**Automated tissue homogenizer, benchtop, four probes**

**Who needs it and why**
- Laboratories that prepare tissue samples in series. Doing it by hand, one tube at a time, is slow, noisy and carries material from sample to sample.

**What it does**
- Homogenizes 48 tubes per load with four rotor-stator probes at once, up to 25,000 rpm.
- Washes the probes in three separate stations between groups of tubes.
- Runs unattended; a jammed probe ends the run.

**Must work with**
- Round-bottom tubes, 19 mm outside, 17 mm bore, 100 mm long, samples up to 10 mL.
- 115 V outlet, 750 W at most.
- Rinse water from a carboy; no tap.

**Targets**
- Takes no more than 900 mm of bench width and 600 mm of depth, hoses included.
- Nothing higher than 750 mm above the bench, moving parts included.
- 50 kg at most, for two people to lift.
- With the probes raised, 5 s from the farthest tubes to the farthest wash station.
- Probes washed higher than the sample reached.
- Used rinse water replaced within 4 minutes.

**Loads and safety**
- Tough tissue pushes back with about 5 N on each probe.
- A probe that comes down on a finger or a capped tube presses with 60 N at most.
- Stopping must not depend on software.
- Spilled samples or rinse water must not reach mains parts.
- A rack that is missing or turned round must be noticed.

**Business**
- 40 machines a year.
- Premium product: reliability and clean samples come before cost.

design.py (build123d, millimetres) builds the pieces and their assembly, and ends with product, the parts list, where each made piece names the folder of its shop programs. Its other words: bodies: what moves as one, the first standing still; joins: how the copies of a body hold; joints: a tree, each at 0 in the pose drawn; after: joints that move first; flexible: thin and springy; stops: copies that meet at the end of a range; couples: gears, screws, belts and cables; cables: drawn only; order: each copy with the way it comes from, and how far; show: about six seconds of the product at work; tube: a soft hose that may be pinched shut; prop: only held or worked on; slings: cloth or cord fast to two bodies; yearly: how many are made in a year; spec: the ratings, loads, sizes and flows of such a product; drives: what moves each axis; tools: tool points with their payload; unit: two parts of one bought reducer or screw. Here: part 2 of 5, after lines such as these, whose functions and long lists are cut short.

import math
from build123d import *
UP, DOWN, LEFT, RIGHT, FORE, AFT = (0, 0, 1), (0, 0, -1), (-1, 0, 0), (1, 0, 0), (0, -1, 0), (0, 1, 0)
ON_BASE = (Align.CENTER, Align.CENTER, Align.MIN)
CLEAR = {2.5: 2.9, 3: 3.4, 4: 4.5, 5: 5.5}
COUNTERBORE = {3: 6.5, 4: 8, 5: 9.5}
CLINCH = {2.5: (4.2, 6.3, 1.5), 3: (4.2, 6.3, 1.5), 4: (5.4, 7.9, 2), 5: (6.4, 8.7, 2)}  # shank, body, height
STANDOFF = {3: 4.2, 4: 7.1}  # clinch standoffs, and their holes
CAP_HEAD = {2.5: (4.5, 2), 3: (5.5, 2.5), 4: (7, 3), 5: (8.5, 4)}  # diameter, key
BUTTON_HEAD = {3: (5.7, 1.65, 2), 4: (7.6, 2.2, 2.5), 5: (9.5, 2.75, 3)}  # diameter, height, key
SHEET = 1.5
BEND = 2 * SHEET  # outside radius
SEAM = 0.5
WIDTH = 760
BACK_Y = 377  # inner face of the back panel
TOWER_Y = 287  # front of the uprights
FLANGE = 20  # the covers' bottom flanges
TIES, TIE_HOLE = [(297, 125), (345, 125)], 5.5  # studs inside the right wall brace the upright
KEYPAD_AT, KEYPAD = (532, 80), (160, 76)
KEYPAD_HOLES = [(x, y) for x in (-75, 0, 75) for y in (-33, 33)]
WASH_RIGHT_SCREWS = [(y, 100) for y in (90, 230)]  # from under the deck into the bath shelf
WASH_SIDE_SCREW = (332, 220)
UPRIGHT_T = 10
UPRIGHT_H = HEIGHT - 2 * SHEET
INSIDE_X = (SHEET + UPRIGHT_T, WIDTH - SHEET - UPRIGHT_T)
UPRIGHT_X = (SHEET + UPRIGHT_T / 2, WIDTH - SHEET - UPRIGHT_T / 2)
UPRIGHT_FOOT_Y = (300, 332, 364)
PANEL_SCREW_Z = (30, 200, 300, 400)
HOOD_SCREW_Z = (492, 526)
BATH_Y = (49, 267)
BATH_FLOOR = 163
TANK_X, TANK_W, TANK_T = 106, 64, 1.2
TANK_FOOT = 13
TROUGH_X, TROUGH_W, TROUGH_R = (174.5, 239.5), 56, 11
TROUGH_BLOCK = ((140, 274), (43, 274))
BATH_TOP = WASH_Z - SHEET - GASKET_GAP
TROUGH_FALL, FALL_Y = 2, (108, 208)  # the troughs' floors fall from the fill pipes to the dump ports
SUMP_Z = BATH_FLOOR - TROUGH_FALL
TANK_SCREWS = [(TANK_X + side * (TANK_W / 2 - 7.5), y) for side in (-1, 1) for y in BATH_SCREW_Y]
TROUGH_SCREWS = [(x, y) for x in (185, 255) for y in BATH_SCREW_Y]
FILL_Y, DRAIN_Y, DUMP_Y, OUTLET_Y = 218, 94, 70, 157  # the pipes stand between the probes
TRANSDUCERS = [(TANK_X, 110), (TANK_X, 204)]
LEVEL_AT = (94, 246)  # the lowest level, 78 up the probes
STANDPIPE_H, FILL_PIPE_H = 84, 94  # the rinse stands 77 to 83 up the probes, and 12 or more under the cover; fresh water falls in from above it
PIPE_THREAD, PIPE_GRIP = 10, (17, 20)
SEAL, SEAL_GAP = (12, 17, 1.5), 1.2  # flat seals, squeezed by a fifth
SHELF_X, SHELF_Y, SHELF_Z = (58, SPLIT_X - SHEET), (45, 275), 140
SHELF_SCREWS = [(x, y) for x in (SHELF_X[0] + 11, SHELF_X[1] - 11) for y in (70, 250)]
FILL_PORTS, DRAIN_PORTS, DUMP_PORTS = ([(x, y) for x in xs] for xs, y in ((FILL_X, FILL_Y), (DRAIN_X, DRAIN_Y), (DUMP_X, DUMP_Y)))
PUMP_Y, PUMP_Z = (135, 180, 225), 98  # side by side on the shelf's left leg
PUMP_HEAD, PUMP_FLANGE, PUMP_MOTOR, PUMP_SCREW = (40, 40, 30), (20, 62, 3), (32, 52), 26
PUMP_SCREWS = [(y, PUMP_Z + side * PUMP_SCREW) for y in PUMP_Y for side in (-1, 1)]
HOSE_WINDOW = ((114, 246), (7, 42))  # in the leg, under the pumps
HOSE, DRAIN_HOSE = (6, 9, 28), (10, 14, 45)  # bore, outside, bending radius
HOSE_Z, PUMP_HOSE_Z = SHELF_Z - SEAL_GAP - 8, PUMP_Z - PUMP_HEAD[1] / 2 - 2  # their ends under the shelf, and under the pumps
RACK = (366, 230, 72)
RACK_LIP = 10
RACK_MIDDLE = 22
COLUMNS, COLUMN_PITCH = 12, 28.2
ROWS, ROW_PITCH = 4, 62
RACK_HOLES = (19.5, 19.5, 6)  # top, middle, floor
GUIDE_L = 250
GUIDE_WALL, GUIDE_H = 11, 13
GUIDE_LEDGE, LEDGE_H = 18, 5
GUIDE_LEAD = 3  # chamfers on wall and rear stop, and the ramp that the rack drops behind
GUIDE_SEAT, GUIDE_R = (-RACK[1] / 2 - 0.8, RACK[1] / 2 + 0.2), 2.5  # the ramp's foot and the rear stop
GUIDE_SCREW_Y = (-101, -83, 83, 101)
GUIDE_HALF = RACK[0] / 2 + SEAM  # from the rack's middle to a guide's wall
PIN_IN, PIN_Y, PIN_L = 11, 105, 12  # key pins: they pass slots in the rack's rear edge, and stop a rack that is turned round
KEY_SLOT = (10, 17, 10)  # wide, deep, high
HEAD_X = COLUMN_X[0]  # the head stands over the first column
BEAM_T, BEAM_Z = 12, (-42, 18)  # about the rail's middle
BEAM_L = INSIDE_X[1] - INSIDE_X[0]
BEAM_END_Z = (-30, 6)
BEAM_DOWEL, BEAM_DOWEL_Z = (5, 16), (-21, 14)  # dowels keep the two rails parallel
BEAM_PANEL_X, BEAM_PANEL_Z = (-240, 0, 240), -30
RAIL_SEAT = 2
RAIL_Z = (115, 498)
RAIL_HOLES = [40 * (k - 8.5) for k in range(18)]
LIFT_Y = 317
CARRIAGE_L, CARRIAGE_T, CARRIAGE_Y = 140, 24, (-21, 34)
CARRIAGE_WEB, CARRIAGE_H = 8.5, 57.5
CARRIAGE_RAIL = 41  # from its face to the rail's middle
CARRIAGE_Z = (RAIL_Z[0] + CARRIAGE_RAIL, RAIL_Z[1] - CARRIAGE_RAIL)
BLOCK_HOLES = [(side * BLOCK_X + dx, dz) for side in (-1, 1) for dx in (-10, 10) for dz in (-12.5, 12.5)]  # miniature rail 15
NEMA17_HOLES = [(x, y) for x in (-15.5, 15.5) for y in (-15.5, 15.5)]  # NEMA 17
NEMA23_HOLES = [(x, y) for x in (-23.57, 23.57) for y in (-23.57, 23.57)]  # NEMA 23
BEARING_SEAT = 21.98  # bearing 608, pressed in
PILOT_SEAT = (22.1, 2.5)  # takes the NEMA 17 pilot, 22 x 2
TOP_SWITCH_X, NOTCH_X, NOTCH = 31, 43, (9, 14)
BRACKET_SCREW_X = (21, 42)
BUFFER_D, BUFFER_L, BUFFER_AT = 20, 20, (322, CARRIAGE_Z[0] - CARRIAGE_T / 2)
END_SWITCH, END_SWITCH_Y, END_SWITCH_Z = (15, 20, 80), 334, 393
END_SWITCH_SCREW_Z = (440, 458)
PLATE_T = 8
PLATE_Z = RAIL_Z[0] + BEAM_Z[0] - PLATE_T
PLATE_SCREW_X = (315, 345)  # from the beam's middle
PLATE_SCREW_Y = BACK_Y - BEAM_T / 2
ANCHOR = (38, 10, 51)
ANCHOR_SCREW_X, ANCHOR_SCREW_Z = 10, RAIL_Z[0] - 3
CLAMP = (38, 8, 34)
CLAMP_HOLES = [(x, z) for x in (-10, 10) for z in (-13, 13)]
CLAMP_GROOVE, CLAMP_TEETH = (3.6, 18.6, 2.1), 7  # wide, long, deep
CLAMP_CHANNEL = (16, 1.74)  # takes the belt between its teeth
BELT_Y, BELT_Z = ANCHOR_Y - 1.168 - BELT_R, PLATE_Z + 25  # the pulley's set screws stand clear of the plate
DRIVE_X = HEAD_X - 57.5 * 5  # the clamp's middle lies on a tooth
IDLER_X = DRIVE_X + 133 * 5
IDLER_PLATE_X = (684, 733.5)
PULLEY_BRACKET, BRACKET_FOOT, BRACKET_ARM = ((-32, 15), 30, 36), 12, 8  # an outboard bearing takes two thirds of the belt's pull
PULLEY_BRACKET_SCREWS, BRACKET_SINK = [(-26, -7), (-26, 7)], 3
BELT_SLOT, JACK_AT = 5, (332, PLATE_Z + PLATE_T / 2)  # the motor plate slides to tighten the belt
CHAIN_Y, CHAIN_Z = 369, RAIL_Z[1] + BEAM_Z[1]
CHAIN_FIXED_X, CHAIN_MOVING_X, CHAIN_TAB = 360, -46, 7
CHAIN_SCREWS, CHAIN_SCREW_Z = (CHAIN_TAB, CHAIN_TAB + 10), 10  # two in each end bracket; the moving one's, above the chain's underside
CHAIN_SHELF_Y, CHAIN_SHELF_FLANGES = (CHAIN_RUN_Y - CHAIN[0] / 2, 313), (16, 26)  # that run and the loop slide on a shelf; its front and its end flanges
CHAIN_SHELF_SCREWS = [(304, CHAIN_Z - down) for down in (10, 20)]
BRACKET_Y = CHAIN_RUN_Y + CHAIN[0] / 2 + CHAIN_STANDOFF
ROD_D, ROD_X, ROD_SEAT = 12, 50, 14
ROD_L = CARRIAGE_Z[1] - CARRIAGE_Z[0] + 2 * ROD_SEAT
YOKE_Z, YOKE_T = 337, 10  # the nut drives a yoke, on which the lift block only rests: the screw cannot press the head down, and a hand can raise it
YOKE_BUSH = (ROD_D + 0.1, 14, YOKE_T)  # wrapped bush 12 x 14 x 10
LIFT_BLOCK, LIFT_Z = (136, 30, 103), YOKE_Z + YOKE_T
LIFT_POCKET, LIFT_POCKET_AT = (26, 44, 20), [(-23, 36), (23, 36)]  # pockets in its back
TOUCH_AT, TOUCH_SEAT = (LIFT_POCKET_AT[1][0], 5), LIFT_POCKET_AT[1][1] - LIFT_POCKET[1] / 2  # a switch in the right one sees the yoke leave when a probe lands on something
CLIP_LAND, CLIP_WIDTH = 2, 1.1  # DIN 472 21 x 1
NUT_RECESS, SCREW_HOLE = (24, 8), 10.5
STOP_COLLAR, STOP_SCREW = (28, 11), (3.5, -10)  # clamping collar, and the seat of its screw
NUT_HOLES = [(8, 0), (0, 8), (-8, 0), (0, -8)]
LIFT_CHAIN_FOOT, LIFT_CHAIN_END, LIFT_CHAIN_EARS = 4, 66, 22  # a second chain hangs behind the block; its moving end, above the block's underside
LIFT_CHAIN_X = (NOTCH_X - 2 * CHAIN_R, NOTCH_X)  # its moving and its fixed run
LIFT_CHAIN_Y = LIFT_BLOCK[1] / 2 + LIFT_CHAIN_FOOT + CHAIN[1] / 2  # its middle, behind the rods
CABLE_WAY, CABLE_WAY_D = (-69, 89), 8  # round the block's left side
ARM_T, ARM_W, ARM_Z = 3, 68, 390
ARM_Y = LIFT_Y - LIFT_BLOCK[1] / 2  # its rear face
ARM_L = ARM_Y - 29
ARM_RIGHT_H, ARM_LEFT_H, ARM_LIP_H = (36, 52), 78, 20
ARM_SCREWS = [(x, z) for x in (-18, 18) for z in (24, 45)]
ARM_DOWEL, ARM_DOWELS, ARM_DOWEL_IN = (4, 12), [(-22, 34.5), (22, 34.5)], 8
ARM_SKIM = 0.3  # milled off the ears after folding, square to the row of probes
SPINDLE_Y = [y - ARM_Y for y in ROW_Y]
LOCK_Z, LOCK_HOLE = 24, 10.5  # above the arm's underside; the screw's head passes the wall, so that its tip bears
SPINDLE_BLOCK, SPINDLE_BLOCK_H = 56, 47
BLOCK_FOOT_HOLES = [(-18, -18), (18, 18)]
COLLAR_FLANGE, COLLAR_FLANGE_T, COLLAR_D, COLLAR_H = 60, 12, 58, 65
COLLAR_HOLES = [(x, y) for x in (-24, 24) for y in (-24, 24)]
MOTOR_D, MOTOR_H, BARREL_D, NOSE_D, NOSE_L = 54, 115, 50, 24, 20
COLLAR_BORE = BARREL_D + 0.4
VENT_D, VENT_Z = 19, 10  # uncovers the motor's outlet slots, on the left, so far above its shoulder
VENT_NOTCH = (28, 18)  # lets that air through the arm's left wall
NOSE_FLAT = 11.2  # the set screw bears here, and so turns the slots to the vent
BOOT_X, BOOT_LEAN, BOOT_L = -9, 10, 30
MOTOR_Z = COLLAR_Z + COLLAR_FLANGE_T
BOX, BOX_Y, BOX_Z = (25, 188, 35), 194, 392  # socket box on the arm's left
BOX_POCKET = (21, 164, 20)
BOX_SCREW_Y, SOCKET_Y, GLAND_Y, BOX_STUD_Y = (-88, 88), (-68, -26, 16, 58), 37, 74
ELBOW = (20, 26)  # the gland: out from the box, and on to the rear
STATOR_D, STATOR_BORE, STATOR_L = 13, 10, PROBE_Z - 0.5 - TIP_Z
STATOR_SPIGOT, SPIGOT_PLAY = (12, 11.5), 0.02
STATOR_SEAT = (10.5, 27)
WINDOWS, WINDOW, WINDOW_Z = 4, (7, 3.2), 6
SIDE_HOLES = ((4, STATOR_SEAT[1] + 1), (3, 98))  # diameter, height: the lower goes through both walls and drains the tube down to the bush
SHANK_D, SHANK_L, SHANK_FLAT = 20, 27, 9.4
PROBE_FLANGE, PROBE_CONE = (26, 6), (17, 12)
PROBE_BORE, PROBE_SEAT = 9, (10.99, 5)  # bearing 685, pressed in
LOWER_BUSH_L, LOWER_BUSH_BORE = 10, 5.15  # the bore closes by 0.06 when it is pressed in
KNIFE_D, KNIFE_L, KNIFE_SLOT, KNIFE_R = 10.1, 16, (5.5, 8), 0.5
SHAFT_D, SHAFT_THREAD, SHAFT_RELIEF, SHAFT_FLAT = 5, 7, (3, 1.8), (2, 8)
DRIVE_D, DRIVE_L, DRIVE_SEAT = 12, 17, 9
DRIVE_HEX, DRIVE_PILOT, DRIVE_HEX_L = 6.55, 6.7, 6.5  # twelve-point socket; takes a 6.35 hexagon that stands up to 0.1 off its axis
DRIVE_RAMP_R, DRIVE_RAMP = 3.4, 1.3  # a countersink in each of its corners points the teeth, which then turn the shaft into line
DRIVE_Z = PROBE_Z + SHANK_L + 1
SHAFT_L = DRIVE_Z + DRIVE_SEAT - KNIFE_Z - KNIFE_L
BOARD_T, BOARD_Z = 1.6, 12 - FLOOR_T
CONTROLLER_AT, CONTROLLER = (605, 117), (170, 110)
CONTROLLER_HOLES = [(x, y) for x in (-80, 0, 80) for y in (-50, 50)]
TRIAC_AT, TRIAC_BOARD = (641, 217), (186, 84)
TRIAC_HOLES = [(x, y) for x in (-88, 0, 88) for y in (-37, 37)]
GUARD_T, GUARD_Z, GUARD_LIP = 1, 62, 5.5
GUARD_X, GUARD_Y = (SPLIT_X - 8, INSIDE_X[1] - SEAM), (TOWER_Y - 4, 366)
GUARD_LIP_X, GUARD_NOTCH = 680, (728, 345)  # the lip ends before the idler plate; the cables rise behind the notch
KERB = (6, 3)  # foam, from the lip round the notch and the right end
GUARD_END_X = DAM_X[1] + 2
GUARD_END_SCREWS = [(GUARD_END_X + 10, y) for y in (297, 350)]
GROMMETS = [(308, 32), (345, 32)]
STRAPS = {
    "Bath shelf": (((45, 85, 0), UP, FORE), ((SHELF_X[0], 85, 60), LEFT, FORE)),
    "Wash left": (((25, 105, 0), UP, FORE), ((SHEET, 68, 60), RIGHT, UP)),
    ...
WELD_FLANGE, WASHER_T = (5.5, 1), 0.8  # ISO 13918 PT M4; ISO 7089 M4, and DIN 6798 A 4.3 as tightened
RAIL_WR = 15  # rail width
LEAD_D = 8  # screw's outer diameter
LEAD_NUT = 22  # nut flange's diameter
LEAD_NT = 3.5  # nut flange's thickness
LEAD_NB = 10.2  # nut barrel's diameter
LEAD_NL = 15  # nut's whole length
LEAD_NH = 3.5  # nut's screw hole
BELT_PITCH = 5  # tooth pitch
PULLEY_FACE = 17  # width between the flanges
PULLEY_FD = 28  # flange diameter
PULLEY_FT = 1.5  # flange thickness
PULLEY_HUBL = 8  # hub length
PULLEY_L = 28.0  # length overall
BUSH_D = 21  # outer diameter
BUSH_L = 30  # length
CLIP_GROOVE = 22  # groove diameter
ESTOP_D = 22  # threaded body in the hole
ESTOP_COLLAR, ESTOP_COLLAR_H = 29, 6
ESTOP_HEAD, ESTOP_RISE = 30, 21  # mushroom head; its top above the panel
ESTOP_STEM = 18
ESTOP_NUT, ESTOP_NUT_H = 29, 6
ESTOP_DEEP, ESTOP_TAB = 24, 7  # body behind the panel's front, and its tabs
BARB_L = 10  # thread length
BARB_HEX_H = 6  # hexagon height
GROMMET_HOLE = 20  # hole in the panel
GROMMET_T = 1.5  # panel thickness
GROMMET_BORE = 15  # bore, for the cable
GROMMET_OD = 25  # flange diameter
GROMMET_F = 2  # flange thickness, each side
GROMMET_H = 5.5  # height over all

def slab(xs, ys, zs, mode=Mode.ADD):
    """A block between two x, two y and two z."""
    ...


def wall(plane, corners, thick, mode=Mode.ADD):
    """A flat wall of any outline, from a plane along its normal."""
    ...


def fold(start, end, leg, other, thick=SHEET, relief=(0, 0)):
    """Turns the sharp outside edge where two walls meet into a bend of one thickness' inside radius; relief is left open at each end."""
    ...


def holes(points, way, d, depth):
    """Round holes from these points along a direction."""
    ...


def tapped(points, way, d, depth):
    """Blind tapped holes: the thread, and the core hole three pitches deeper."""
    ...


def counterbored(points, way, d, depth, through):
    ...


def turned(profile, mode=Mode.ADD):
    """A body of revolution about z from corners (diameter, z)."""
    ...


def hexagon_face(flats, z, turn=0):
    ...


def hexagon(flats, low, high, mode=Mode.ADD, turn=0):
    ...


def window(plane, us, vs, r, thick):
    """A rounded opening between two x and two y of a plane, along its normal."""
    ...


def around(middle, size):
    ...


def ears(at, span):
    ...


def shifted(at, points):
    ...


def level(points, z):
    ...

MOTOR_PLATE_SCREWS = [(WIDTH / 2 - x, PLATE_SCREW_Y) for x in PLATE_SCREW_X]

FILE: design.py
def make_guard_kerb():  # its ends press into the guard's bends; drawn at its free thickness
    (x, y), (wide, thick), start, right = GUARD_NOTCH, KERB, GUARD_LIP_X - KERB[0], GUARD_X[1]
    front, back = GUARD_Y[0] + GUARD_T, GUARD_Y[1] - GUARD_T
    with BuildPart() as kerb:
        with BuildSketch():
            Polygon((start, back), (start, back - wide), (x - wide, back - wide), (x - wide, y - wide), (right - wide, y - wide), (right - wide, front), (right, front), (right, y), (x, y), (x, back), align=None)
        extrude(amount=thick)
    return kerb.part


def make_guard_end():
    x, ys = GUARD_END_X, (TOWER_Y, GUARD_Y[1])
    with BuildPart() as end:
        slab((x, x + SHEET), ys, (0, GUARD_Z))
        for z, way in ((0, UP), (GUARD_Z, DOWN)):
            slab((x, x + FLANGE - 2), ys, (z, z + way[2] * SHEET))
            fold((x, ys[0], z), (x, ys[1], z), way, RIGHT)
            holes(level(GUARD_END_SCREWS, z), way, CLINCH[4][0], SHEET)
        holes([(x, *p) for p in GROMMETS], RIGHT, GROMMET_HOLE, SHEET)
    return end.part


# Wash stations


def make_bath_shelf():
    with BuildPart() as shelf:
        slab(SHELF_X, SHELF_Y, (SHELF_Z - SHEET, SHELF_Z))
        for x, inward in zip(SHELF_X, (1, -1)):
            slab((x, x + inward * SHEET), SHELF_Y, (0, SHELF_Z))
            slab((x, x + inward * (FLANGE - 2)), SHELF_Y, (0, SHEET))
            for z, leg in ((0, UP), (SHELF_Z, DOWN)):
                fold((x, SHELF_Y[0], z), (x, SHELF_Y[1], z), leg, (inward, 0, 0))
        holes(level(TRANSDUCERS, SHELF_Z), DOWN, 44, SHEET)
        holes(level([(TANK_X, OUTLET_Y), *FILL_PORTS], SHELF_Z), DOWN, 24, SHEET)
        holes(level([*DRAIN_PORTS, *DUMP_PORTS], SHELF_Z), DOWN, 32, SHEET)
        window(Plane.YZ.offset(SHELF_X[0]), *HOSE_WINDOW, 8, SHEET)
        holes([(SHELF_X[0], y, PUMP_Z) for y in PUMP_Y], RIGHT, PUMP_MOTOR[0] + 1, SHEET)
        holes([(SHELF_X[0], *p) for p in PUMP_SCREWS], RIGHT, CLINCH[4][0], SHEET)
        holes(level(TANK_SCREWS, SHELF_Z), DOWN, CLEAR[3], SHEET)
        holes(level(TROUGH_SCREWS, SHELF_Z), DOWN, CLEAR[4], SHEET)
        holes(level(SHELF_SCREWS, 0), UP, CLINCH[4][0], SHEET)
        holes([(SHELF_X[1], *p) for p in WASH_RIGHT_SCREWS], LEFT, CLINCH[4][0], SHEET)
    return shelf.part


def make_tank_wrap():
    """Floor and ends of the ultrasonic bath; the origin is the middle of its floor, inside."""
    half, xs = (BATH_Y[1] - BATH_Y[0]) / 2 + TANK_T, around(0, TANK_W)
    with BuildPart() as wrap:
        slab(xs, (-half, half), (-TANK_T, 0))
        for side in (-1, 1):
            slab(xs, (side * half, side * (half - TANK_T)), (-TANK_T, BATH_TOP - BATH_FLOOR))
            fold((xs[0], side * half, -TANK_T), (xs[1], side * half, -TANK_T), UP, (0, -side, 0), TANK_T)
        holes([(0, OUTLET_Y - sum(BATH_Y) / 2, 0)], DOWN, 8.2, TANK_T)  # the outlet is welded in flush
    return wrap.part


def tank_side(side):
    outer, ys = side * (TANK_W / 2 + TANK_T), around(0, BATH_Y[1] - BATH_Y[0] + 10)
    low = SHELF_Z - BATH_FLOOR
    with BuildPart() as plate:
        slab((outer, side * TANK_W / 2), ys, (low, BATH_TOP - BATH_FLOOR))
        slab((outer, outer - side * TANK_FOOT), ys, (low, low + TANK_T))
        fold((outer, ys[0], low), (outer, ys[1], low), UP, (-side, 0, 0), TANK_T)
        holes([(x - TANK_X, y - sum(BATH_Y) / 2, low) for x, y in TANK_SCREWS if (x - TANK_X) * side > 0], UP, CLINCH[3][0], TANK_T)
        if side < 0:  # for the level switch
            holes([(outer, LEVEL_AT[0] - sum(BATH_Y) / 2, LEVEL_AT[1] - BATH_FLOOR)], RIGHT, 12.4, TANK_T)
    return plate.part


def make_tank_left():
    return tank_side(-1)


def make_tank_right():
    return tank_side(1)


def make_trough():
    """The two rinse stations in one block, drawn in the machine's frame."""
    xs, ys = TROUGH_BLOCK
    with BuildPart() as trough:
        slab(xs, ys, (SHELF_Z, BATH_TOP))
        with BuildSketch(Plane.XY.offset(SUMP_Z)):
            with Locations(*[(x, sum(BATH_Y) / 2) for x in TROUGH_X]):
                RectangleRounded(TROUGH_W, BATH_Y[1] - BATH_Y[0], TROUGH_R)
        extrude(amount=BATH_TOP - SUMP_Z, mode=Mode.SUBTRACT)
        wall(Plane.YZ.offset(xs[0]), [(FALL_Y[0], SUMP_Z), (ys[1], SUMP_Z), (ys[1], BATH_FLOOR), (FALL_Y[1], BATH_FLOOR)], xs[1] - xs[0])  # the floors' fall
        for ports, d in ((FILL_PORTS, 12), ([*DRAIN_PORTS, *DUMP_PORTS], 16)):  # M12 x 1.5, M16 x 1.5
            holes(level(ports, SHELF_Z), UP, d, BATH_FLOOR - SHELF_Z)
        tapped(level(TROUGH_SCREWS, SHELF_Z), UP, 4, 12)
    return trough.part


def pipe(d, bore, high):
    """Stands in a trough's floor, on a thread of diameter d."""
    with BuildPart() as riser:
        turned([(bore, -PIPE_THREAD), (d - 2, -PIPE_THREAD), (d, 1 - PIPE_THREAD), (d, -3), (d - 2.2, -3), (d - 2.2, 0), (d + 4, 0), (d + 4, high - 1), (d + 2, high), (bore, high)])
    return riser.part


def make_standpipe():  # sets the level in a trough, and skims it
    flats, long = PIPE_GRIP
    with BuildPart() as standpipe:
        add(pipe(16, DRAIN_HOSE[0], STANDPIPE_H))
        holes([(0, 0, STANDPIPE_H)], DOWN, 2 * flats, long)
        hexagon(flats, STANDPIPE_H - long, STANDPIPE_H)
        holes([(0, 0, STANDPIPE_H)], DOWN, DRAIN_HOSE[0], long)
    return standpipe.part


def make_fill_pipe():  # its mouth stays above the used water
    return pipe(12, 7, FILL_PIPE_H)


# Rack; the origin is the middle of its underside


def rack_holes(z, d):
    with BuildSketch(Plane.XY.offset(z)) as grid:
        with GridLocations(COLUMN_PITCH, ROW_PITCH, COLUMNS, ROWS):
            Circle(d / 2)
    return grid.sketch


def key_slots():
    wide, deep, high = KEY_SLOT
    for side in (-1, 1):
        slab(around(side * (GUIDE_HALF - PIN_IN), wide), (RACK[1] / 2 - deep, RACK[1] / 2), (0, high), Mode.SUBTRACT)


def make_rack_top():
    x, y, high = RACK[0] / 2, RACK[1] / 2, RACK[2]
    with BuildPart() as top:
        slab((-x, x), (-y, y), (high - SHEET, high))
        for side in (-1, 1):
            slab((side * x, side * (x - SHEET)), (-y, y), (0, high))
            slab((SHEET + SEAM - x, x - SHEET - SEAM), (side * y, side * (y - SHEET)), (high - RACK_LIP, high))
        for side in (-1, 1):
            fold((side * x, -y, high), (side * x, y, high), DOWN, (-side, 0, 0), relief=(BEND, BEND))
            fold((-x, side * y, high), (x, side * y, high), DOWN, (0, -side, 0), relief=(BEND, BEND))
        extrude(rack_holes(high, RACK_HOLES[0]), amount=-SHEET, mode=Mode.SUBTRACT)
    return top.part


def make_rack_middle():
    x, y = RACK[0] / 2 - SHEET, RACK[1] / 2
    with BuildPart() as middle:
        slab((-x, x), (-y, y), (RACK_MIDDLE - SHEET, RACK_MIDDLE))
        for side in (-1, 1):
            slab((-x, x), (side * y, side * (y - SHEET)), (SHEET, RACK_MIDDLE))
            fold((-x, side * y, RACK_MIDDLE), (x, side * y, RACK_MIDDLE), DOWN, (0, -side, 0))
        extrude(rack_holes(RACK_MIDDLE, RACK_HOLES[1]), amount=-SHEET, mode=Mode.SUBTRACT)
        key_slots()
    return middle.part


def make_rack_floor():
    with BuildPart() as floor:
        Box(RACK[0] - 2 * SHEET, RACK[1], SHEET, align=ON_BASE)
        extrude(rack_holes(SHEET, RACK_HOLES[2]), amount=-SHEET, mode=Mode.SUBTRACT)
        key_slots()
    return floor.part


def make_rack_guide():
    """The right one; the origin is at the foot of the wall that faces the rack. The rack slides in over the ramp, meets the stop and drops."""
    ys, (foot, stop), lead = around(0, GUIDE_L), GUIDE_SEAT, GUIDE_LEAD
    with BuildPart() as guide:
        with BuildSketch(Plane.YZ) as ledge:
            Polygon((ys[0], 0), (ys[1], 0), (ys[1], GUIDE_H), (stop + lead, GUIDE_H), (stop, GUIDE_H - lead), (stop, LEDGE_H), (foot, LEDGE_H),
                    (foot - lead, LEDGE_H + lead), (ys[0] + lead, LEDGE_H + lead), (ys[0], LEDGE_H), align=None)
            fillet(ledge.vertices().sort_by_distance((foot, LEDGE_H))[0], GUIDE_R)
            with Locations((stop - GUIDE_R, LEDGE_H)):  # relief for the rack's edge
                Circle(GUIDE_R, mode=Mode.SUBTRACT)
        extrude(amount=-GUIDE_LEDGE)
        slab((0, GUIDE_WALL), ys, (0, GUIDE_H))
        wall(Plane.XZ.offset(-ys[1]), [(-lead, GUIDE_H), (0, GUIDE_H - lead), (lead, GUIDE_H)], GUIDE_L, Mode.SUBTRACT)
        counterbored([(GUIDE_WALL / 2, y, GUIDE_H) for y in GUIDE_SCREW_Y], DOWN, 3, 3.2, GUIDE_H)
        holes([(-PIN_IN, PIN_Y, 0)], UP, 3.95, LEDGE_H)  # the key pin is pressed in
    return guide.part


def make_left_rack_guide():
    with BuildPart() as guide:
        add(make_rack_guide())
        mirror(about=Plane.YZ, mode=Mode.REPLACE)
    return guide.part


# Frame and traverse


def upright(side):
    """A cheek of the rear housing, drawn in the machine's frame."""
    inner = INSIDE_X[side > 0]
    outer, middle, outward, inward = inner + side * UPRIGHT_T, UPRIGHT_X[side > 0], (side, 0, 0), (-side, 0, 0)
    with BuildPart() as cheek:
        slab((inner, outer), (TOWER_Y, BACK_Y), (0, UPRIGHT_H))
        counterbored([(outer, PLATE_SCREW_Y, z + dz) for z in RAIL_Z for dz in BEAM_END_Z], inward, 4, 4.5, UPRIGHT_T)
        holes([(outer, PLATE_SCREW_Y, z + dz) for z in RAIL_Z for dz in BEAM_DOWEL_Z], inward, BEAM_DOWEL[0], UPRIGHT_T)
        tapped([(middle, y, 0) for y in UPRIGHT_FOOT_Y], UP, 4, 11)
        tapped([(middle, BACK_Y, z) for z in (*PANEL_SCREW_Z, *HOOD_SCREW_Z)], FORE, 4, 11)
        tapped([(inner, *BUFFER_AT)], outward, 4, 6.1)
        tapped([*((inner, END_SWITCH_Y, z) for z in END_SWITCH_SCREW_Z), *((inner, *p) for p in CHAIN_SHELF_SCREWS)], outward, 3, 6)
        if side > 0:
            holes([(outer, *p) for p in TIES], inward, TIE_HOLE, UPRIGHT_T)
            holes([(outer, *p) for p in TIES], inward, COUNTERBORE[4], 1.5)  # clears the studs' flanges
        else:
            counterbored([(outer, *JACK_AT)], inward, 4, 4.5, UPRIGHT_T)
            holes([(outer, *WASH_SIDE_SCREW)], inward, 4, UPRIGHT_T)
    return cheek.part


def make_left_upright():
    return upright(-1)


def make_right_upright():
    return upright(1)


def make_beam():
    """Carries a rail; the origin is on its back, behind the rail's middle."""
    xs = around(0, BEAM_L)
    with BuildPart() as beam:
        slab(xs, (-BEAM_T, 0), BEAM_Z)
        slab(xs, (-BEAM_T, RAIL_SEAT - BEAM_T), (-RAIL_WR / 2, RAIL_WR / 2 + 1), Mode.SUBTRACT)  # the rail lies on the lower shoulder
        holes([(x, 0, 0) for x in RAIL_HOLES], FORE, 3, BEAM_T)
        holes([(x, 0, BEAM_PANEL_Z) for x in BEAM_PANEL_X], FORE, 4, BEAM_T)
        for side in (-1, 1):
            tapped([(side * BEAM_L / 2, -BEAM_T / 2, z) for z in BEAM_END_Z], (-side, 0, 0), 4, 12)
            holes([(side * BEAM_L / 2, -BEAM_T / 2, z) for z in BEAM_DOWEL_Z], (-side, 0, 0), BEAM_DOWEL[0], BEAM_DOWEL[1] / 2 + 1)
            tapped([(side * x, -BEAM_T / 2, BEAM_Z[0]) for x in PLATE_SCREW_X], UP, 5, 14)
        tapped([(CHAIN_FIXED_X + x - WIDTH / 2, CHAIN_Y - BACK_Y, BEAM_Z[1]) for x in CHAIN_SCREWS], DOWN, 3, 7.5)
    return beam.part


def make_motor_plate():
    """Slides under the beam to tighten the belt; the origin is on the motor's axis, at its flange."""
    with BuildPart() as plate:
        slab((-32, 32), (-30, BACK_Y - BELT_Y), (0, PLATE_T))
        fillet(plate.edges().filter_by(Axis.Z), 3)
        holes([(0, 0, 0)], UP, 38.2, PLATE_T)  # NEMA 23 pilot
        holes(level(NEMA23_HOLES, 0), UP, 5, PLATE_T)
        holes(level(PULLEY_BRACKET_SCREWS, 0), UP, 4, PLATE_T)
        with BuildSketch():
            with Locations(*shifted((-DRIVE_X, -BELT_Y), MOTOR_PLATE_SCREWS)):
                SlotCenterToCenter(BELT_SLOT, CLEAR[5])
        extrude(amount=PLATE_T, mode=Mode.SUBTRACT)
        tapped([(-32, JACK_AT[0] - BELT_Y, PLATE_T / 2)], RIGHT, 4, 9.6)
    return plate.part


def make_pulley_bracket():
    """Reaches over the pulley, and finds its place on the motor's shaft; the origin is on that axis, on the motor plate."""
    xs, wide, high = PULLEY_BRACKET
    with BuildPart() as bracket:
        slab((xs[0], xs[0] + BRACKET_FOOT), around(0, wide), (0, high))
        slab(xs, around(0, wide), (high - BRACKET_ARM, high))
        holes([(0, 0, high)], DOWN, 18, BRACKET_ARM)
        holes([(0, 0, high)], DOWN, BEARING_SEAT, 7)
        counterbored(level(PULLEY_BRACKET_SCREWS, high), DOWN, 4, BRACKET_SINK, high)
    return bracket.part


def make_idler_plate():
    """The origin is on the idler's axis."""
    with BuildPart() as plate:
        slab([x - IDLER_X for x in IDLER_PLATE_X], (-14, BACK_Y - BELT_Y), (0, PLATE_T))
        fillet(plate.edges().filter_by(Axis.Z), 3)
        holes([(WIDTH / 2 + x - IDLER_X, PLATE_SCREW_Y - BELT_Y, 0) for x in PLATE_SCREW_X], UP, CLEAR[5], PLATE_T)
        holes([(0, 0, 0)], UP, 5, PLATE_T)
    return plate.part


def make_carriage():
    """One below and, turned over, one above; the origin is on the lift screw's axis, in the face toward the lift block."""
    xs, back, under = around(0, CARRIAGE_L), CARRIAGE_Y[1], -CARRIAGE_T
    rods = [(-ROD_X, 0), (ROD_X, 0)]
    with BuildPart() as carriage:
        slab(xs, CARRIAGE_Y, (under, 0))
        slab(xs, (back - CARRIAGE_WEB, back), (-CARRIAGE_H, 0))
        slab(around(-NOTCH_X, NOTCH[0]), (back - NOTCH[1], back), (-CARRIAGE_H, 0), Mode.SUBTRACT)  # way for the head's cables
        tapped(level(ears((-NOTCH_X, LIFT_CHAIN_Y), LIFT_CHAIN_EARS), 0), DOWN, 3, 8)
        holes(level(rods, 0), DOWN, ROD_D, ROD_SEAT)
        counterbored(level(rods, under), UP, 5, 5.5, CARRIAGE_T)
        holes([(0, 0, 0)], DOWN, 18, CARRIAGE_T)
        holes([(0, 0, 0)], DOWN, BEARING_SEAT, 7)  # in the lower carriage, the bearing 608 lies on this shoulder
        holes([(0, 0, under)], UP, *PILOT_SEAT)  # centres the lift motor on the upper one
        counterbored(level(NEMA17_HOLES, 0), DOWN, 3, CARRIAGE_T - 6, CARRIAGE_T)
        holes([(-TOP_SWITCH_X, 0, 0)], DOWN, 8, CARRIAGE_T)  # M8 x 1
        holes([(x, back, z - CARRIAGE_RAIL) for x, z in BLOCK_HOLES], FORE, CLEAR[3], CARRIAGE_WEB)
        holes([(side * ANCHOR_SCREW_X, back, ANCHOR_SCREW_Z - CARRIAGE_Z[0]) for side in (-1, 1)], FORE, 4, CARRIAGE_WEB)
        tapped([(x, back - CARRIAGE_WEB / 2, -CARRIAGE_H) for x in BRACKET_SCREW_X], UP, 3, 8)
    return carriage.part


def make_belt_anchor():
    """The origin is on the face against the belt's back, at the belt's middle."""
    low = -CLAMP[2] / 2
    with BuildPart() as anchor:
        slab(around(0, ANCHOR[0]), (0, ANCHOR[1]), (low, low + ANCHOR[2]))
        holes([(x, 0, z) for x, z in CLAMP_HOLES], AFT, 3, ANCHOR[1])
        holes([(side * ANCHOR_SCREW_X, 0, ANCHOR_SCREW_Z - BELT_Z) for side in (-1, 1)], AFT, CLEAR[4], ANCHOR[1])
    return anchor.part


def make_belt_clamp():
    """Its ribs lie between the belt's teeth and its lands on the anchor; the origin is the middle of the ribs' tops."""
    (channel, land), (wide, long, deep) = CLAMP_CHANNEL, CLAMP_GROOVE
    with BuildPart() as clamp:
        slab(around(0, CLAMP[0]), (-CLAMP[1], land), around(0, CLAMP[2]))
        slab(around(0, CLAMP[0]), (0, land), around(0, channel), Mode.SUBTRACT)
        with BuildSketch(Plane.XZ.offset(-land)):
            with GridLocations(BELT_PITCH, 1, CLAMP_TEETH, 1):
                SlotOverall(long, wide, rotation=90)
        extrude(amount=land + deep, mode=Mode.SUBTRACT)
        holes([(x, land, z) for x, z in CLAMP_HOLES], FORE, CLEAR[3], CLAMP[1] + land)
    return clamp.part

def make_chain_bracket():
    """Lies on the upper carriage's web; the origin is on the lift screw's axis."""
    xs, front, web = (-BRACKET_SCREW_X[1] - 5, -BRACKET_SCREW_X[0] + 5), BRACKET_Y - SHEET - LIFT_Y, CARRIAGE_Y[1] - CARRIAGE_WEB / 2
    with BuildPart() as bracket:
        slab(xs, (front, web + 6), (0, SHEET))
        slab(xs, (front, front + SHEET), (0, SHEET + CHAIN_SCREW_Z + 6))
        fold((xs[0], front, 0), (xs[1], front, 0), UP, AFT)
        holes([(-x, web, 0) for x in BRACKET_SCREW_X], UP, CLEAR[3], SHEET)
        holes([(CHAIN_MOVING_X + x, front, SHEET + CHAIN_SCREW_Z) for x in CHAIN_SCREWS], AFT, STANDOFF[3], SHEET)
    return bracket.part


def make_chain_shelf():  # level with the upper beam's top, from upright to upright
    (left, right), (front, back), (lip, end) = INSIDE_X, CHAIN_SHELF_Y, CHAIN_SHELF_FLANGES
    with BuildPart() as shelf:
        slab(INSIDE_X, CHAIN_SHELF_Y, (CHAIN_Z - SHEET, CHAIN_Z))
        slab((left + BEND, right - BEND), (front, front + SHEET), (CHAIN_Z - lip, CHAIN_Z))
        for x, inward in zip(INSIDE_X, (RIGHT, LEFT)):
            slab((x, x + inward[0] * SHEET), (front + BEND, back), (CHAIN_Z - end, CHAIN_Z))
            fold((x, front, CHAIN_Z), (x, back, CHAIN_Z), DOWN, inward, relief=(BEND, 0))
            holes([(x, *p) for p in CHAIN_SHELF_SCREWS], inward, CLEAR[3], SHEET)
        fold((left, front, CHAIN_Z), (right, front, CHAIN_Z), DOWN, AFT, relief=(BEND, BEND))
    return shelf.part


# Lift and head


def make_guide_rod():
    with BuildPart() as rod:
        Cylinder(ROD_D / 2, ROD_L, align=ON_BASE)
        chamfer(rod.edges().filter_by(GeomType.CIRCLE), 0.8)
        tapped([(0, 0, 0)], UP, 5, 13)
        tapped([(0, 0, ROD_L)], DOWN, 5, 13)
    return rod.part


def make_lift_yoke():  # the rods keep it, and so the nut, from turning
    with BuildPart() as yoke:
        Box(*LIFT_BLOCK[:2], YOKE_T, align=ON_BASE)
        holes([(-ROD_X, 0, 0), (ROD_X, 0, 0)], UP, YOKE_BUSH[1], YOKE_T)
        holes([(0, 0, 0)], UP, SCREW_HOLE, YOKE_T)
        holes(level(NUT_HOLES, 0), UP, 3, YOKE_T)
    return yoke.part


def make_lift_block():
    wide, thick, high = LIFT_BLOCK
    rods = [(-ROD_X, 0), (ROD_X, 0)]
    with BuildPart() as block:
        Box(wide, thick, high, align=ON_BASE)
        holes(level(rods, 0), UP, BUSH_D, high)
        for z in (CLIP_LAND, high - CLIP_LAND - CLIP_WIDTH):
            holes(level(rods, z), UP, CLIP_GROOVE, CLIP_WIDTH)
        holes([(0, 0, 0)], UP, SCREW_HOLE, high)
        holes([(0, 0, 0)], UP, *NUT_RECESS)  # clears the nut and its screws
        holes([(*TOUCH_AT, 0)], UP, 8, TOUCH_SEAT)  # M8 x 1
        tapped([(x, -thick / 2, ARM_Z - LIFT_Z + z) for x, z in ARM_SCREWS], AFT, 5, 11)
        holes([(x, -thick / 2, ARM_Z - LIFT_Z + z) for x, z in ARM_DOWELS], AFT, ARM_DOWEL[0], ARM_DOWEL_IN + 1)
        tapped([(LIFT_CHAIN_X[0], thick / 2, LIFT_CHAIN_END + CHAIN_TAB)], FORE, 3, 8)
        holes([(CABLE_WAY[0], thick / 2, CABLE_WAY[1])], FORE, CABLE_WAY_D, thick)
        with BuildSketch(Plane.XZ.offset(-thick / 2)):
            with Locations(*LIFT_POCKET_AT):
                RectangleRounded(*LIFT_POCKET[:2], 6)
        extrude(amount=LIFT_POCKET[2], mode=Mode.SUBTRACT)
    return block.part


BUSH_Z = CLIP_LAND + CLIP_WIDTH
SPACER_L, SPACER_BORE = LIFT_BLOCK[2] - 2 * (BUSH_Z + BUSH_L), 17


def make_bush_spacer():
    with BuildPart() as spacer:
        Cylinder(BUSH_D / 2 - 0.15, SPACER_L, align=ON_BASE)
        chamfer(spacer.edges().filter_by(GeomType.CIRCLE), 0.4)
        holes([(0, 0, 0)], UP, SPACER_BORE, SPACER_L)
    return spacer.part


def folded_arm():
    """As it comes from the brake; the origin is the middle of the finished rear face, on the underside."""
    x, front, rear, bend, rear_h = ARM_W / 2, -ARM_L, ARM_SKIM, 2 * ARM_T, ARM_RIGHT_H[1]
    end = rear - bend - ARM_T  # the floor stops short of the rear flanges
    rise = end - ARM_T  # the left wall stays low under the hood
    with BuildPart() as arm:
        slab((-x, x), (front, end), (0, ARM_T))
        slab((ARM_T + SEAM - x, x - ARM_T - SEAM), (front, front + ARM_T), (0, ARM_LIP_H))
        wall(Plane.YZ.offset(x - ARM_T), [(front, 0), (rear, 0), (rear, rear_h), (end, rear_h), (front, ARM_RIGHT_H[0])], ARM_T)
        wall(Plane.YZ.offset(-x), [(front, 0), (rear, 0), (rear, rear_h), (rise, rear_h), (rise - ARM_LEFT_H + rear_h, ARM_LEFT_H), (front, ARM_LEFT_H)], ARM_T)
        for y in SPINDLE_Y:  # the last notch runs out into the slope
            ys = around(y, VENT_NOTCH[0]) if y < SPINDLE_Y[-1] else (y - VENT_NOTCH[0] / 2, rear)
            window(Plane.YZ.offset(-x), ys, around(ARM_LEFT_H, 2 * VENT_NOTCH[1]), 5, ARM_T)
        fold((-x, front, 0), (x, front, 0), UP, AFT, ARM_T, (bend, bend))
        for side in (-1, 1):
            slab((side * x, side * 9), (rear - ARM_T, rear), (bend + ARM_T, rear_h))
            fold((side * x, front, 0), (side * x, rear, 0), UP, (-side, 0, 0), ARM_T, (bend, rear - end))
            fold((side * x, rear, 0), (side * x, rear, rear_h), FORE, (-side, 0, 0), ARM_T, (bend + ARM_T, 0))
        holes([(0, y, 0) for y in SPINDLE_Y], UP, PROBE_FLANGE[0] + 2, ARM_T)
        holes([(dx, y + dy, 0) for y in SPINDLE_Y for dx, dy in BLOCK_FOOT_HOLES], UP, CLEAR[4], ARM_T)
        holes([(x, y, LOCK_Z) for y in SPINDLE_Y], LEFT, LOCK_HOLE, ARM_T)
        holes([Vector(STRAPS["Arm"][1][0]) - (HEAD_X, ARM_Y, ARM_Z)], RIGHT, 4, ARM_T)
        holes([(-x, BOX_Y + y - ARM_Y, BOX_Z + BOX[2] / 2 - ARM_Z) for y in BOX_SCREW_Y], RIGHT, CLINCH[4][0], ARM_T)
        holes([(dx, rear, z) for dx, z in ARM_SCREWS], FORE, CLEAR[5], ARM_T)
    return arm.part


def make_arm():
    with BuildPart() as arm:
        add(folded_arm())
        slab(around(0, ARM_W), (0, ARM_SKIM), (0, ARM_LEFT_H), Mode.SUBTRACT)
        holes([(x, 0, z) for x, z in ARM_DOWELS], FORE, ARM_DOWEL[0], ARM_T)
    return arm.part


def make_spindle_block():
    """Lines up the motor's nose, from above, with the probe's shank, from below."""
    with BuildPart() as block:
        Box(SPINDLE_BLOCK, SPINDLE_BLOCK, SPINDLE_BLOCK_H, align=ON_BASE)
        fillet(block.edges().filter_by(Axis.Z), 3)
        holes([(0, 0, 0)], UP, SHANK_D, SPINDLE_BLOCK_H)
        holes([(0, 0, SPINDLE_BLOCK_H)], DOWN, NOSE_D, 10)
        holes([(SPINDLE_BLOCK / 2, 0, LOCK_Z - ARM_T)], LEFT, 5, SPINDLE_BLOCK / 2)
        tapped(level(BLOCK_FOOT_HOLES, 0), UP, 4, 11)
        tapped(level(COLLAR_HOLES, SPINDLE_BLOCK_H), DOWN, 4, 10)
    return block.part


def make_motor_collar():
    with BuildPart() as collar:
        with BuildSketch():
            RectangleRounded(COLLAR_FLANGE, COLLAR_FLANGE, 6)
        extrude(amount=COLLAR_FLANGE_T)
        Cylinder(COLLAR_D / 2, COLLAR_H, align=ON_BASE)
        holes([(0, 0, COLLAR_FLANGE_T)], UP, COLLAR_BORE, COLLAR_H)
        holes([(0, 0, 0)], UP, NOSE_D, COLLAR_FLANGE_T)
        holes(level(COLLAR_HOLES, 0), UP, CLEAR[4], COLLAR_FLANGE_T)
        holes([(0, COLLAR_FLANGE / 2, COLLAR_FLANGE_T / 2)], FORE, 5, COLLAR_FLANGE / 2)  # set screw on the motor's nose
        holes([(0, 0, COLLAR_FLANGE_T + VENT_Z)], LEFT, VENT_D, COLLAR_D)
    return collar.part


def make_socket_box():
    """Earthed on its own stud; the sockets' shells are screwed into bare threads in it. The origin is on the arm's wall, in the middle of the gasket."""
    with BuildPart() as box:
        slab((-BOX[0], -SEAL_GAP), around(0, BOX[1]), around(0, BOX[2]))
        with BuildSketch(Plane.YZ):
            RectangleRounded(*BOX_POCKET[1:], 5)
        extrude(amount=-BOX_POCKET[0], mode=Mode.SUBTRACT)
        holes([(0, y, 0) for y in BOX_SCREW_Y], LEFT, CLEAR[4], BOX[0])
        holes([(-BOX[0] / 2, y, BOX[2] / 2) for y in SOCKET_Y], DOWN, 12, BOX[2] / 2)  # M12 x 1.5
        holes([(-BOX[0], GLAND_Y, 0)], RIGHT, 12.4, BOX[0] / 2)  # the pocket's walls keep the gland's nut from turning
        holes([(-BOX[0], BOX_STUD_Y, 0)], RIGHT, 4, BOX[0] / 2)
    return box.part


def make_box_gasket():
    with BuildPart() as gasket:
        Box(*BOX[1:], SEAL[2], align=ON_BASE)
        window(Plane.XY, around(0, BOX_POCKET[1]), around(0, BOX_POCKET[2]), 5, SEAL[2])
        holes([(y, 0, 0) for y in BOX_SCREW_Y], UP, CLEAR[4], SEAL[2])
    return gasket.part


# Probe


def make_probe_collar():
    """The origin is on the flange's top face."""
    shank, (flange, flange_t), (cone, low), (seat, deep) = SHANK_D - 0.06, PROBE_FLANGE, PROBE_CONE, PROBE_SEAT
    socket = STATOR_SPIGOT[0] + SPIGOT_PLAY
    with BuildPart() as collar:
        turned([(socket, -low), (cone, -low), (flange, -flange_t), (flange, 0), (shank, 0), (shank, SHANK_L - 1), (shank - 2, SHANK_L),
                (seat, SHANK_L), (seat, SHANK_L - deep), (PROBE_BORE, SHANK_L - deep), (PROBE_BORE, 0), (socket, 0)])
        slab((SHANK_FLAT, shank), around(0, shank), around(LOCK_Z - ARM_T, 7), Mode.SUBTRACT)  # flat for the lock screw
    return collar.part


def make_stator_tube():
    (seat, deep), (spigot, long) = STATOR_SEAT, STATOR_SPIGOT
    with BuildPart() as tube:
        turned([(seat, 0), (STATOR_D - 1.8, 0), (STATOR_D, 1.5), (STATOR_D, STATOR_L - long), (spigot, STATOR_L - long),
                (spigot, STATOR_L - 0.4), (spigot - 0.8, STATOR_L), (STATOR_BORE, STATOR_L), (STATOR_BORE, deep), (seat, deep)])  # bevelled tip
        for k in range(WINDOWS // 2):
            with BuildSketch(Plane.YZ.rotated((0, 0, 360 * k / WINDOWS))):
                with Locations((0, WINDOW_Z)):
                    SlotOverall(*WINDOW, rotation=90)
            extrude(amount=STATOR_D, both=True, mode=Mode.SUBTRACT)
        for (d, z), start in zip(SIDE_HOLES, (-STATOR_D, 0)):
            holes([(start, 0, z)], RIGHT, d, 2 * STATOR_D)
    return tube.part


def make_lower_bush():  # shut in between the tube's shoulder and the knife
    d = STATOR_SEAT[0] + 0.06
    with BuildPart() as bush:
        turned([(LOWER_BUSH_BORE, 0), (d, 0), (d, LOWER_BUSH_L - 0.6), (d - 0.8, LOWER_BUSH_L), (LOWER_BUSH_BORE, LOWER_BUSH_L)])
    return bush.part


def make_rotor_shaft():
    """The origin is at the shoulder that the knife screws against."""
    (neck, run), (flat, long) = SHAFT_RELIEF, SHAFT_FLAT
    with BuildPart() as shaft:
        turned([(0, -SHAFT_THREAD), (3, -SHAFT_THREAD), (4, 0.5 - SHAFT_THREAD), (4, -run), (neck, -run), (neck, 0), (SHAFT_D, 0), (SHAFT_D, SHAFT_L - 0.4), (SHAFT_D - 0.8, SHAFT_L), (0, SHAFT_L)])
        slab((flat, SHAFT_D), around(0, SHAFT_D), (SHAFT_L - long, SHAFT_L), Mode.SUBTRACT)
    return shaft.part


def make_knife():  # the motor turns clockwise seen from above, which tightens it
    with BuildPart() as knife:
        Cylinder(KNIFE_D / 2, KNIFE_L, align=ON_BASE)
        chamfer(knife.edges().group_by(Axis.Z)[0], 1.5)  # bevels the prongs
        holes([(0, 0, 0)], UP, 4, KNIFE_L)
        with BuildSketch(Plane.XZ):  # slot between the prongs
            RectangleRounded(KNIFE_SLOT[0], 2 * KNIFE_SLOT[1], KNIFE_R)
        extrude(amount=KNIFE_D, both=True, mode=Mode.SUBTRACT)
    return knife.part


def make_drive_collar():
    with BuildPart() as collar:
        Cylinder(DRIVE_D / 2, DRIVE_L, align=ON_BASE)
        chamfer(collar.edges().filter_by(GeomType.CIRCLE), 0.4)
        holes([(0, 0, 0)], UP, SHAFT_D, DRIVE_L)
        holes([(0, 0, DRIVE_SEAT)], UP, DRIVE_PILOT, DRIVE_L)
        for turn in (0, 30):
            hexagon(DRIVE_HEX, DRIVE_L - DRIVE_HEX_L, DRIVE_L, Mode.SUBTRACT, turn)
        with Locations((0, 0, DRIVE_L - DRIVE_RAMP)):
            with PolarLocations(DRIVE_RAMP_R, 12):
                Cone(0, 2 * DRIVE_RAMP, 2 * DRIVE_RAMP, align=ON_BASE, mode=Mode.SUBTRACT)
        holes([(0, 0, DRIVE_SEAT / 2)], RIGHT, 3, DRIVE_D)
    return collar.part


# Bare boards


def bare_board(size, mounts):
    with BuildPart() as board:
        Box(*size, BOARD_T, align=ON_BASE)
        holes(level(mounts, 0), UP, 3.2, BOARD_T)
    return board.part


def make_controller_board():
    return bare_board(CONTROLLER, CONTROLLER_HOLES)


def make_spindle_board():
    return bare_board(TRIAC_BOARD, TRIAC_HOLES)


def make_keypad_board():
    return bare_board(KEYPAD, KEYPAD_HOLES)


# Standard parts


def make_cap_screw(d, length):
    head, key = CAP_HEAD[d]
    with BuildPart() as screw:
        turned([(0, -length), (0.77 * d, -length), (d, 0.12 * d - length), (d, 0), (head, 0), (head, 0.9 * d), (0.9 * head, d), (0, d)])
        hexagon(key, 0.45 * d, d, Mode.SUBTRACT)
    return screw.part


def make_button_screw(d, length):
    head, high, key = BUTTON_HEAD[d]
    with BuildPart() as screw:
        with BuildSketch(Plane.XZ):
            with BuildLine():
                Polyline((0.25 * head, high), (0, high), (0, -length), (0.385 * d, -length), (d / 2, 0.12 * d - length), (d / 2, 0), (head / 2, 0), (head / 2, 0.15 * high))
                RadiusArc((head / 2, 0.15 * high), (0.25 * head, high), -0.6 * head)
            make_face()
        revolve()
        hexagon(key, 0.4 * high, high, Mode.SUBTRACT)
    return screw.part


def make_countersunk_screw(d, length):
    with BuildPart() as screw:
        turned([(0, -length), (d, -length), (d, -0.62 * d), (2.24 * d, 0), (0, 0)])
        hexagon(2 * d / 3, -0.4 * d, 0, Mode.SUBTRACT)
    return screw.part


def make_set_screw(d, length):
    with BuildPart() as screw:
        turned([(0, -length), (0.77 * d, -length), (d, 0.12 * d - length), (d, 0), (0, 0)])
        hexagon(d / 2, -0.45 * d, 0, Mode.SUBTRACT)
    return screw.part


def make_nut(d, flats, high):
    with BuildPart() as nut:
        hexagon(flats, 0, high)
        holes([(0, 0, 0)], UP, d, high)
    return nut.part


def make_clinch_nut(d):
    shank, body, high = CLINCH[d]
    with BuildPart() as nut:
        turned([(d, -0.9), (shank, -0.9), (shank, 0), (body, 0), (body, high), (d, high)])
    return nut.part


def make_ring(bore, outside, high):
    """Standoff, washer, seal, stud, straight hose or a bearing's ring."""
    with BuildPart() as ring:
        turned([(bore, 0), (outside, 0), (outside, high), (bore, high)])
    return ring.part


def make_weld_stud(length):
    flange, high = WELD_FLANGE
    with BuildPart() as stud:
        turned([(0, 0), (flange, 0), (flange, high), (3.5, high), (3.5, 2), (4, 2), (4, length - 0.4), (3.2, length), (0, length)])
    return stud.part


def make_grooved_pin():  # its three grooves are left off
    with BuildPart() as pin:
        turned([(0, 0), (3.2, 0), (4, 0.4), (4, PIN_L - 1), (2.4, PIN_L), (0, PIN_L)])
    return pin.part


def make_dowel(d, length):
    with BuildPart() as dowel:
        Cylinder(d / 2, length, align=ON_BASE)
        chamfer(dowel.edges().filter_by(GeomType.CIRCLE), 0.4)
    return dowel.part


def make_blind_nut():  # clinch nut M3, closed at its end
    shank, body, _ = CLINCH[3]
    with BuildPart() as nut:
        turned([(3, -0.9), (shank, -0.9), (shank, 0), (body, 0), (body, 3), (4, 3), (4, 9.6), (0, 9.6), (0, 7), (3, 7)])
    return nut.part


def make_strip(size):  # rubber or foam, cut to length
    with BuildPart() as strip:
        Box(*size, align=Align.MIN)
    return strip.part


def make_grommet():  # the panel lies below z = 0
    with BuildPart() as grommet:
        with Locations((0, 0, GROMMET_F / 2), (0, 0, -GROMMET_T - GROMMET_F / 2)):
            Cylinder(GROMMET_OD / 2, GROMMET_F)
        fillet(grommet.edges(), 0.4 * GROMMET_F)
        with Locations((0, 0, -GROMMET_T / 2)):
            Cylinder(GROMMET_HOLE / 2, GROMMET_T)  # the groove that the panel sits in
        holes([(0, 0, GROMMET_F)], DOWN, GROMMET_BORE, GROMMET_H)
        fillet(grommet.edges().filter_by(GeomType.CIRCLE).filter_by(lambda e: abs(e.radius - GROMMET_BORE / 2) < 0.01), 0.2 * GROMMET_F)
    return grommet.part


def make_gland():  # elbow; the cable leaves along x
    out, long = ELBOW
    with BuildPart() as gland:
        turned([(0, -11), (12, -11), (12, 0), (14, 0), (14, out + 4), (8, out + 7), (0, out + 7)])
        hexagon(15, 0, 3.5)
        with Locations(Plane.YZ.shift_origin((0, 0, out))):
            Cylinder(6, long, align=ON_BASE)
            with Locations((0, 0, long - 13)):  # cap nut
                Cone(8.3, 7, 13, align=ON_BASE)
        holes([(0, 0, -11)], UP, 8, out + 15)
        holes([(0, 0, out)], RIGHT, 7, long)
    return gland.part


# Bought units


def make_motor_case():
    """Hand-held universal motor; the origin is on the shoulder above its nose."""
    step, inside = COLLAR_H - COLLAR_FLANGE_T + 0.5, BARREL_D - 5
    with BuildPart() as case:
        turned([(14, -NOSE_L), (NOSE_D - 1.6, -NOSE_L), (NOSE_D - 0.1, 1 - NOSE_L), (NOSE_D - 0.1, 0), (BARREL_D, 0), (BARREL_D, step), (MOTOR_D, step), (MOTOR_D, MOTOR_H), (0, MOTOR_H), (0, -11), (14, -11)])
        fillet(case.edges().filter_by(GeomType.CIRCLE).group_by(Axis.Z)[-1], 7)
        with Locations((9, 0, MOTOR_H)):  # speed dial, left at its top stop, where it passes the full wave
            Cone(10, 9, 3, align=ON_BASE)
        with Locations(Location((BOOT_X, 0, MOTOR_H), (0, -BOOT_LEAN, 0)) * Pos(0, 0, -2)):  # the lead's boot
            Cone(6.5, 4, BOOT_L + 2, align=ON_BASE)
        turned([(0, -11), (6.1, -11), (6.1, 4), (inside, 4), (inside, 30), (32, 30), (32, 70), (inside, 70), (inside, 98), (6.1, 98), (6.1, 106), (0, 106)], Mode.SUBTRACT)  # room in the field stack
        with Locations((0, 0, 30)):  # airways between the poles
            Box(inside - 3, 16, 40, align=ON_BASE, mode=Mode.SUBTRACT)
        with Locations(*[Location((0, 0, z), (0, 0, 180)) for z in (VENT_Z - 5, VENT_Z + 1, *range(74, 96, 6))]):  # air slots
            Box(MOTOR_D, 16, 4, align=(Align.MIN, Align.CENTER, Align.MIN), mode=Mode.SUBTRACT)
        slab(around(0, NOSE_D), (NOSE_FLAT, NOSE_D), around(-COLLAR_FLANGE_T / 2, 7), Mode.SUBTRACT)
    return case.part


def make_motor_rotor():  # drive hexagon, armature and commutator
    low = DRIVE_Z + DRIVE_L - MOTOR_Z
    with BuildPart() as rotor:
        turned([(0, low + 0.5), (6, low + 0.5), (6, 30), (30, 30), (30, 70), (6, 70), (6, 76), (16, 76), (16, 90), (6, 90), (6, 105.9), (0, 105.9)])
        tip = low - DRIVE_HEX_L + 0.7
        hexagon(6.35, tip + 1.4, low + 1)
        loft([hexagon_face(5, tip), hexagon_face(6.35, tip + 1.4)])  # lead-in
    return rotor.part


def make_motor_fan():  # on the rotor's shaft, between the field and the outlet slots
    with BuildPart() as fan:
        turned([(6, -4), (14, -4), (14, 4), (6, 4)])
        with PolarLocations(13.5, 7):
            Box(15, 1.2, 9, rotation=(45, 0, 0))
    return fan.part


def make_socket():  # M12 panel socket
    with BuildPart() as socket:
        turned([(0, -13), (9, -13), (9, -7), (12, -7), (12, 14), (8.4, 14), (8.4, 5), (0, 5)])
        hexagon(15, 0, 3.5)
        slab((3.4, 4.4), (-0.7, 0.7), (5, 14))  # key
    return socket.part


def make_plug():  # M12 plug moulded onto the motor's lead
    with BuildPart() as plug:
        turned([(0, 6), (6.6, 6), (6.6, 14), (12, 14), (12, 6), (15, 6), (15, 19), (13, 19), (13, 34), (8, 46), (0, 46)])
    return plug.part


def make_lead_nut():  # the origin is on its flange's seat
    with BuildPart() as nut:
        turned([(LEAD_D + 0.1, -LEAD_NT - 1.5), (LEAD_NB, -LEAD_NT - 1.5), (LEAD_NB, -LEAD_NT), (LEAD_NUT, -LEAD_NT), (LEAD_NUT, 0), (LEAD_NB, 0), (LEAD_NB, LEAD_NL - 5), (LEAD_D + 0.1, LEAD_NL - 5)])
        holes(level(NUT_HOLES, 0), DOWN, LEAD_NH, LEAD_NT)
    return nut.part


def make_idler_wheel():  # toothed idler
    with BuildPart() as wheel:
        add(make_pulley())
        slab(around(0, PULLEY_FD), around(0, PULLEY_FD), (0, PULLEY_HUBL), Mode.SUBTRACT)
        holes([(0, 0, 0)], UP, 9.1, PULLEY_L)
    return wheel.part


def make_idler_sleeve():  # its bearings' inner part; the origin is its seat
    low = BELT_Z - PLATE_Z - PLATE_T - PULLEY_FACE / 2 - PULLEY_FT
    high = low + PULLEY_L - PULLEY_HUBL
    with BuildPart() as sleeve:
        turned([(5.1, 0), (12, 0), (12, low - 0.3), (9, low - 0.3), (9, high + 0.3), (12, high + 0.3), (12, high + 1), (5.1, high + 1)])
    return sleeve.part


def make_buffer():
    with BuildPart() as buffer:
        turned([(0, -5), (4, -5), (4, 0), (BUFFER_D, 0), (BUFFER_D, BUFFER_L - 2), (BUFFER_D - 4, BUFFER_L), (0, BUFFER_L)])
    return buffer.part


def make_stop_collar():  # sets the lowest place of the cutters
    (d, high), (seat, y) = STOP_COLLAR, STOP_SCREW
    with BuildPart() as collar:
        turned([(ROD_D, 0), (d, 0), (d, high), (ROD_D, high)])
        slab(around(0, 1.2), (-d / 2, 0), (0, high), Mode.SUBTRACT)
        holes([(0, y, high / 2)], LEFT, 4, d / 2)
        holes([(0, y, high / 2)], RIGHT, CLEAR[4], d / 2)
        holes([(seat, y, high / 2)], RIGHT, 7.3, d / 2)
    return collar.part


def make_end_switch():
    """Block proximity switch; it seats on z = 0 and looks along z near its upper end."""
    with BuildPart() as switch:
        slab(around(0, END_SWITCH[1]), (0, END_SWITCH[2]), (0, END_SWITCH[0]))
        fillet(switch.edges().filter_by(Axis.Z), 2)
        counterbored([(0, z - END_SWITCH_Z, END_SWITCH[0]) for z in END_SWITCH_SCREW_Z], DOWN, 3, 4, END_SWITCH[0])
    return switch.part


def make_barrel_switch():  # M8 proximity switch, looking along z
    with BuildPart() as switch:
        turned([(0, -40), (6, -40), (8, -36), (8, 0), (0, 0)])
    return switch.part


def make_through_fitting(front, back, d=12):
    """A flange on z = 0 with a thread below it; front and back: its further corners, from the flange and from the thread's end."""
    with BuildPart() as fitting:
        turned([(d + 8, 0), (d + 8, 2), *front, *back[::-1], (d, -12), (d, 0)])
    return fitting.part


def barbs(start, way, hose=HOSE[0], bore=4):
    return [(hose, start), *((d, start + way * (2 + 5 * k)) for k in range(3) for d in (hose, hose + 1.2)), (hose, start + way * 17), (bore, start + way * 17)]


def make_union(d, hose):
    return make_through_fitting(barbs(2, 1, hose, hose - 2), barbs(-12, -1, hose, hose - 2), d)


def make_drain_barb():  # the origin is on its hexagon's seat
    hose = DRAIN_HOSE[0]
    with BuildPart() as barb:
        hexagon(22, 0, BARB_HEX_H)
        turned([(hose - 2, -BARB_L), (14, -BARB_L), (16, 1 - BARB_L), (16, BARB_HEX_H), *barbs(BARB_HEX_H, 1, hose, hose - 2)])
        holes([(0, 0, 0)], UP, hose - 2, BARB_HEX_H)
    return barb.part


def make_tank_outlet():  # its mouth lies flush in the bath's floor, and its barbs below the shelf
    neck, bore = HOSE_Z + 2 - BATH_FLOOR, 4.8
    with BuildPart() as outlet:
        turned([(bore, 0), (8, 0), (8, -TANK_T), (12, -TANK_T), (12, -4), (8, -4), (8, neck), *barbs(neck, -1, bore=bore)])
    return outlet.part


def make_level_switch():
    return make_through_fitting([(9, 2), (9, 4), (0, 8.5)], [(9, -12), (9, -20), (0, -20)])


def make_stop_body():
    with BuildPart() as body:
        turned([(0, -ESTOP_DEEP), (ESTOP_D - 2, -ESTOP_DEEP), (ESTOP_D - 2, -13), (ESTOP_D, -13), (ESTOP_D, 0), (ESTOP_COLLAR, 0), (ESTOP_COLLAR, ESTOP_COLLAR_H), (ESTOP_STEM, ESTOP_COLLAR_H), (ESTOP_STEM, 3), (ESTOP_STEM + 2, 3), (ESTOP_STEM + 2, 1), (0, 1)])
        with Locations(*[(x, y, -ESTOP_DEEP) for x in (-2, 2) for y in (-4, 4)]):  # tabs of the two contacts
            Box(0.5, 2.8, 2 * ESTOP_TAB)
    return body.part


def make_stop_head():
    with BuildPart() as head:
        turned([(0, 1), (ESTOP_STEM + 2, 1), (ESTOP_STEM + 2, 3), (ESTOP_STEM, 3), (ESTOP_STEM, ESTOP_RISE - 10), (ESTOP_HEAD, ESTOP_RISE - 10), (ESTOP_HEAD, ESTOP_RISE), (0, ESTOP_RISE)])
        fillet(head.edges().filter_by(GeomType.CIRCLE).group_by(Axis.Z)[-1], 6)
    return head.part


def make_stop_nut():
    with BuildPart() as nut:
        turned([(ESTOP_D, 0), (ESTOP_NUT, 0), (ESTOP_NUT, ESTOP_NUT_H), (ESTOP_D, ESTOP_NUT_H)])
        with PolarLocations(ESTOP_NUT / 2, 12):
            Cylinder(1.4, ESTOP_NUT_H, align=ON_BASE, mode=Mode.SUBTRACT)
    return nut.part
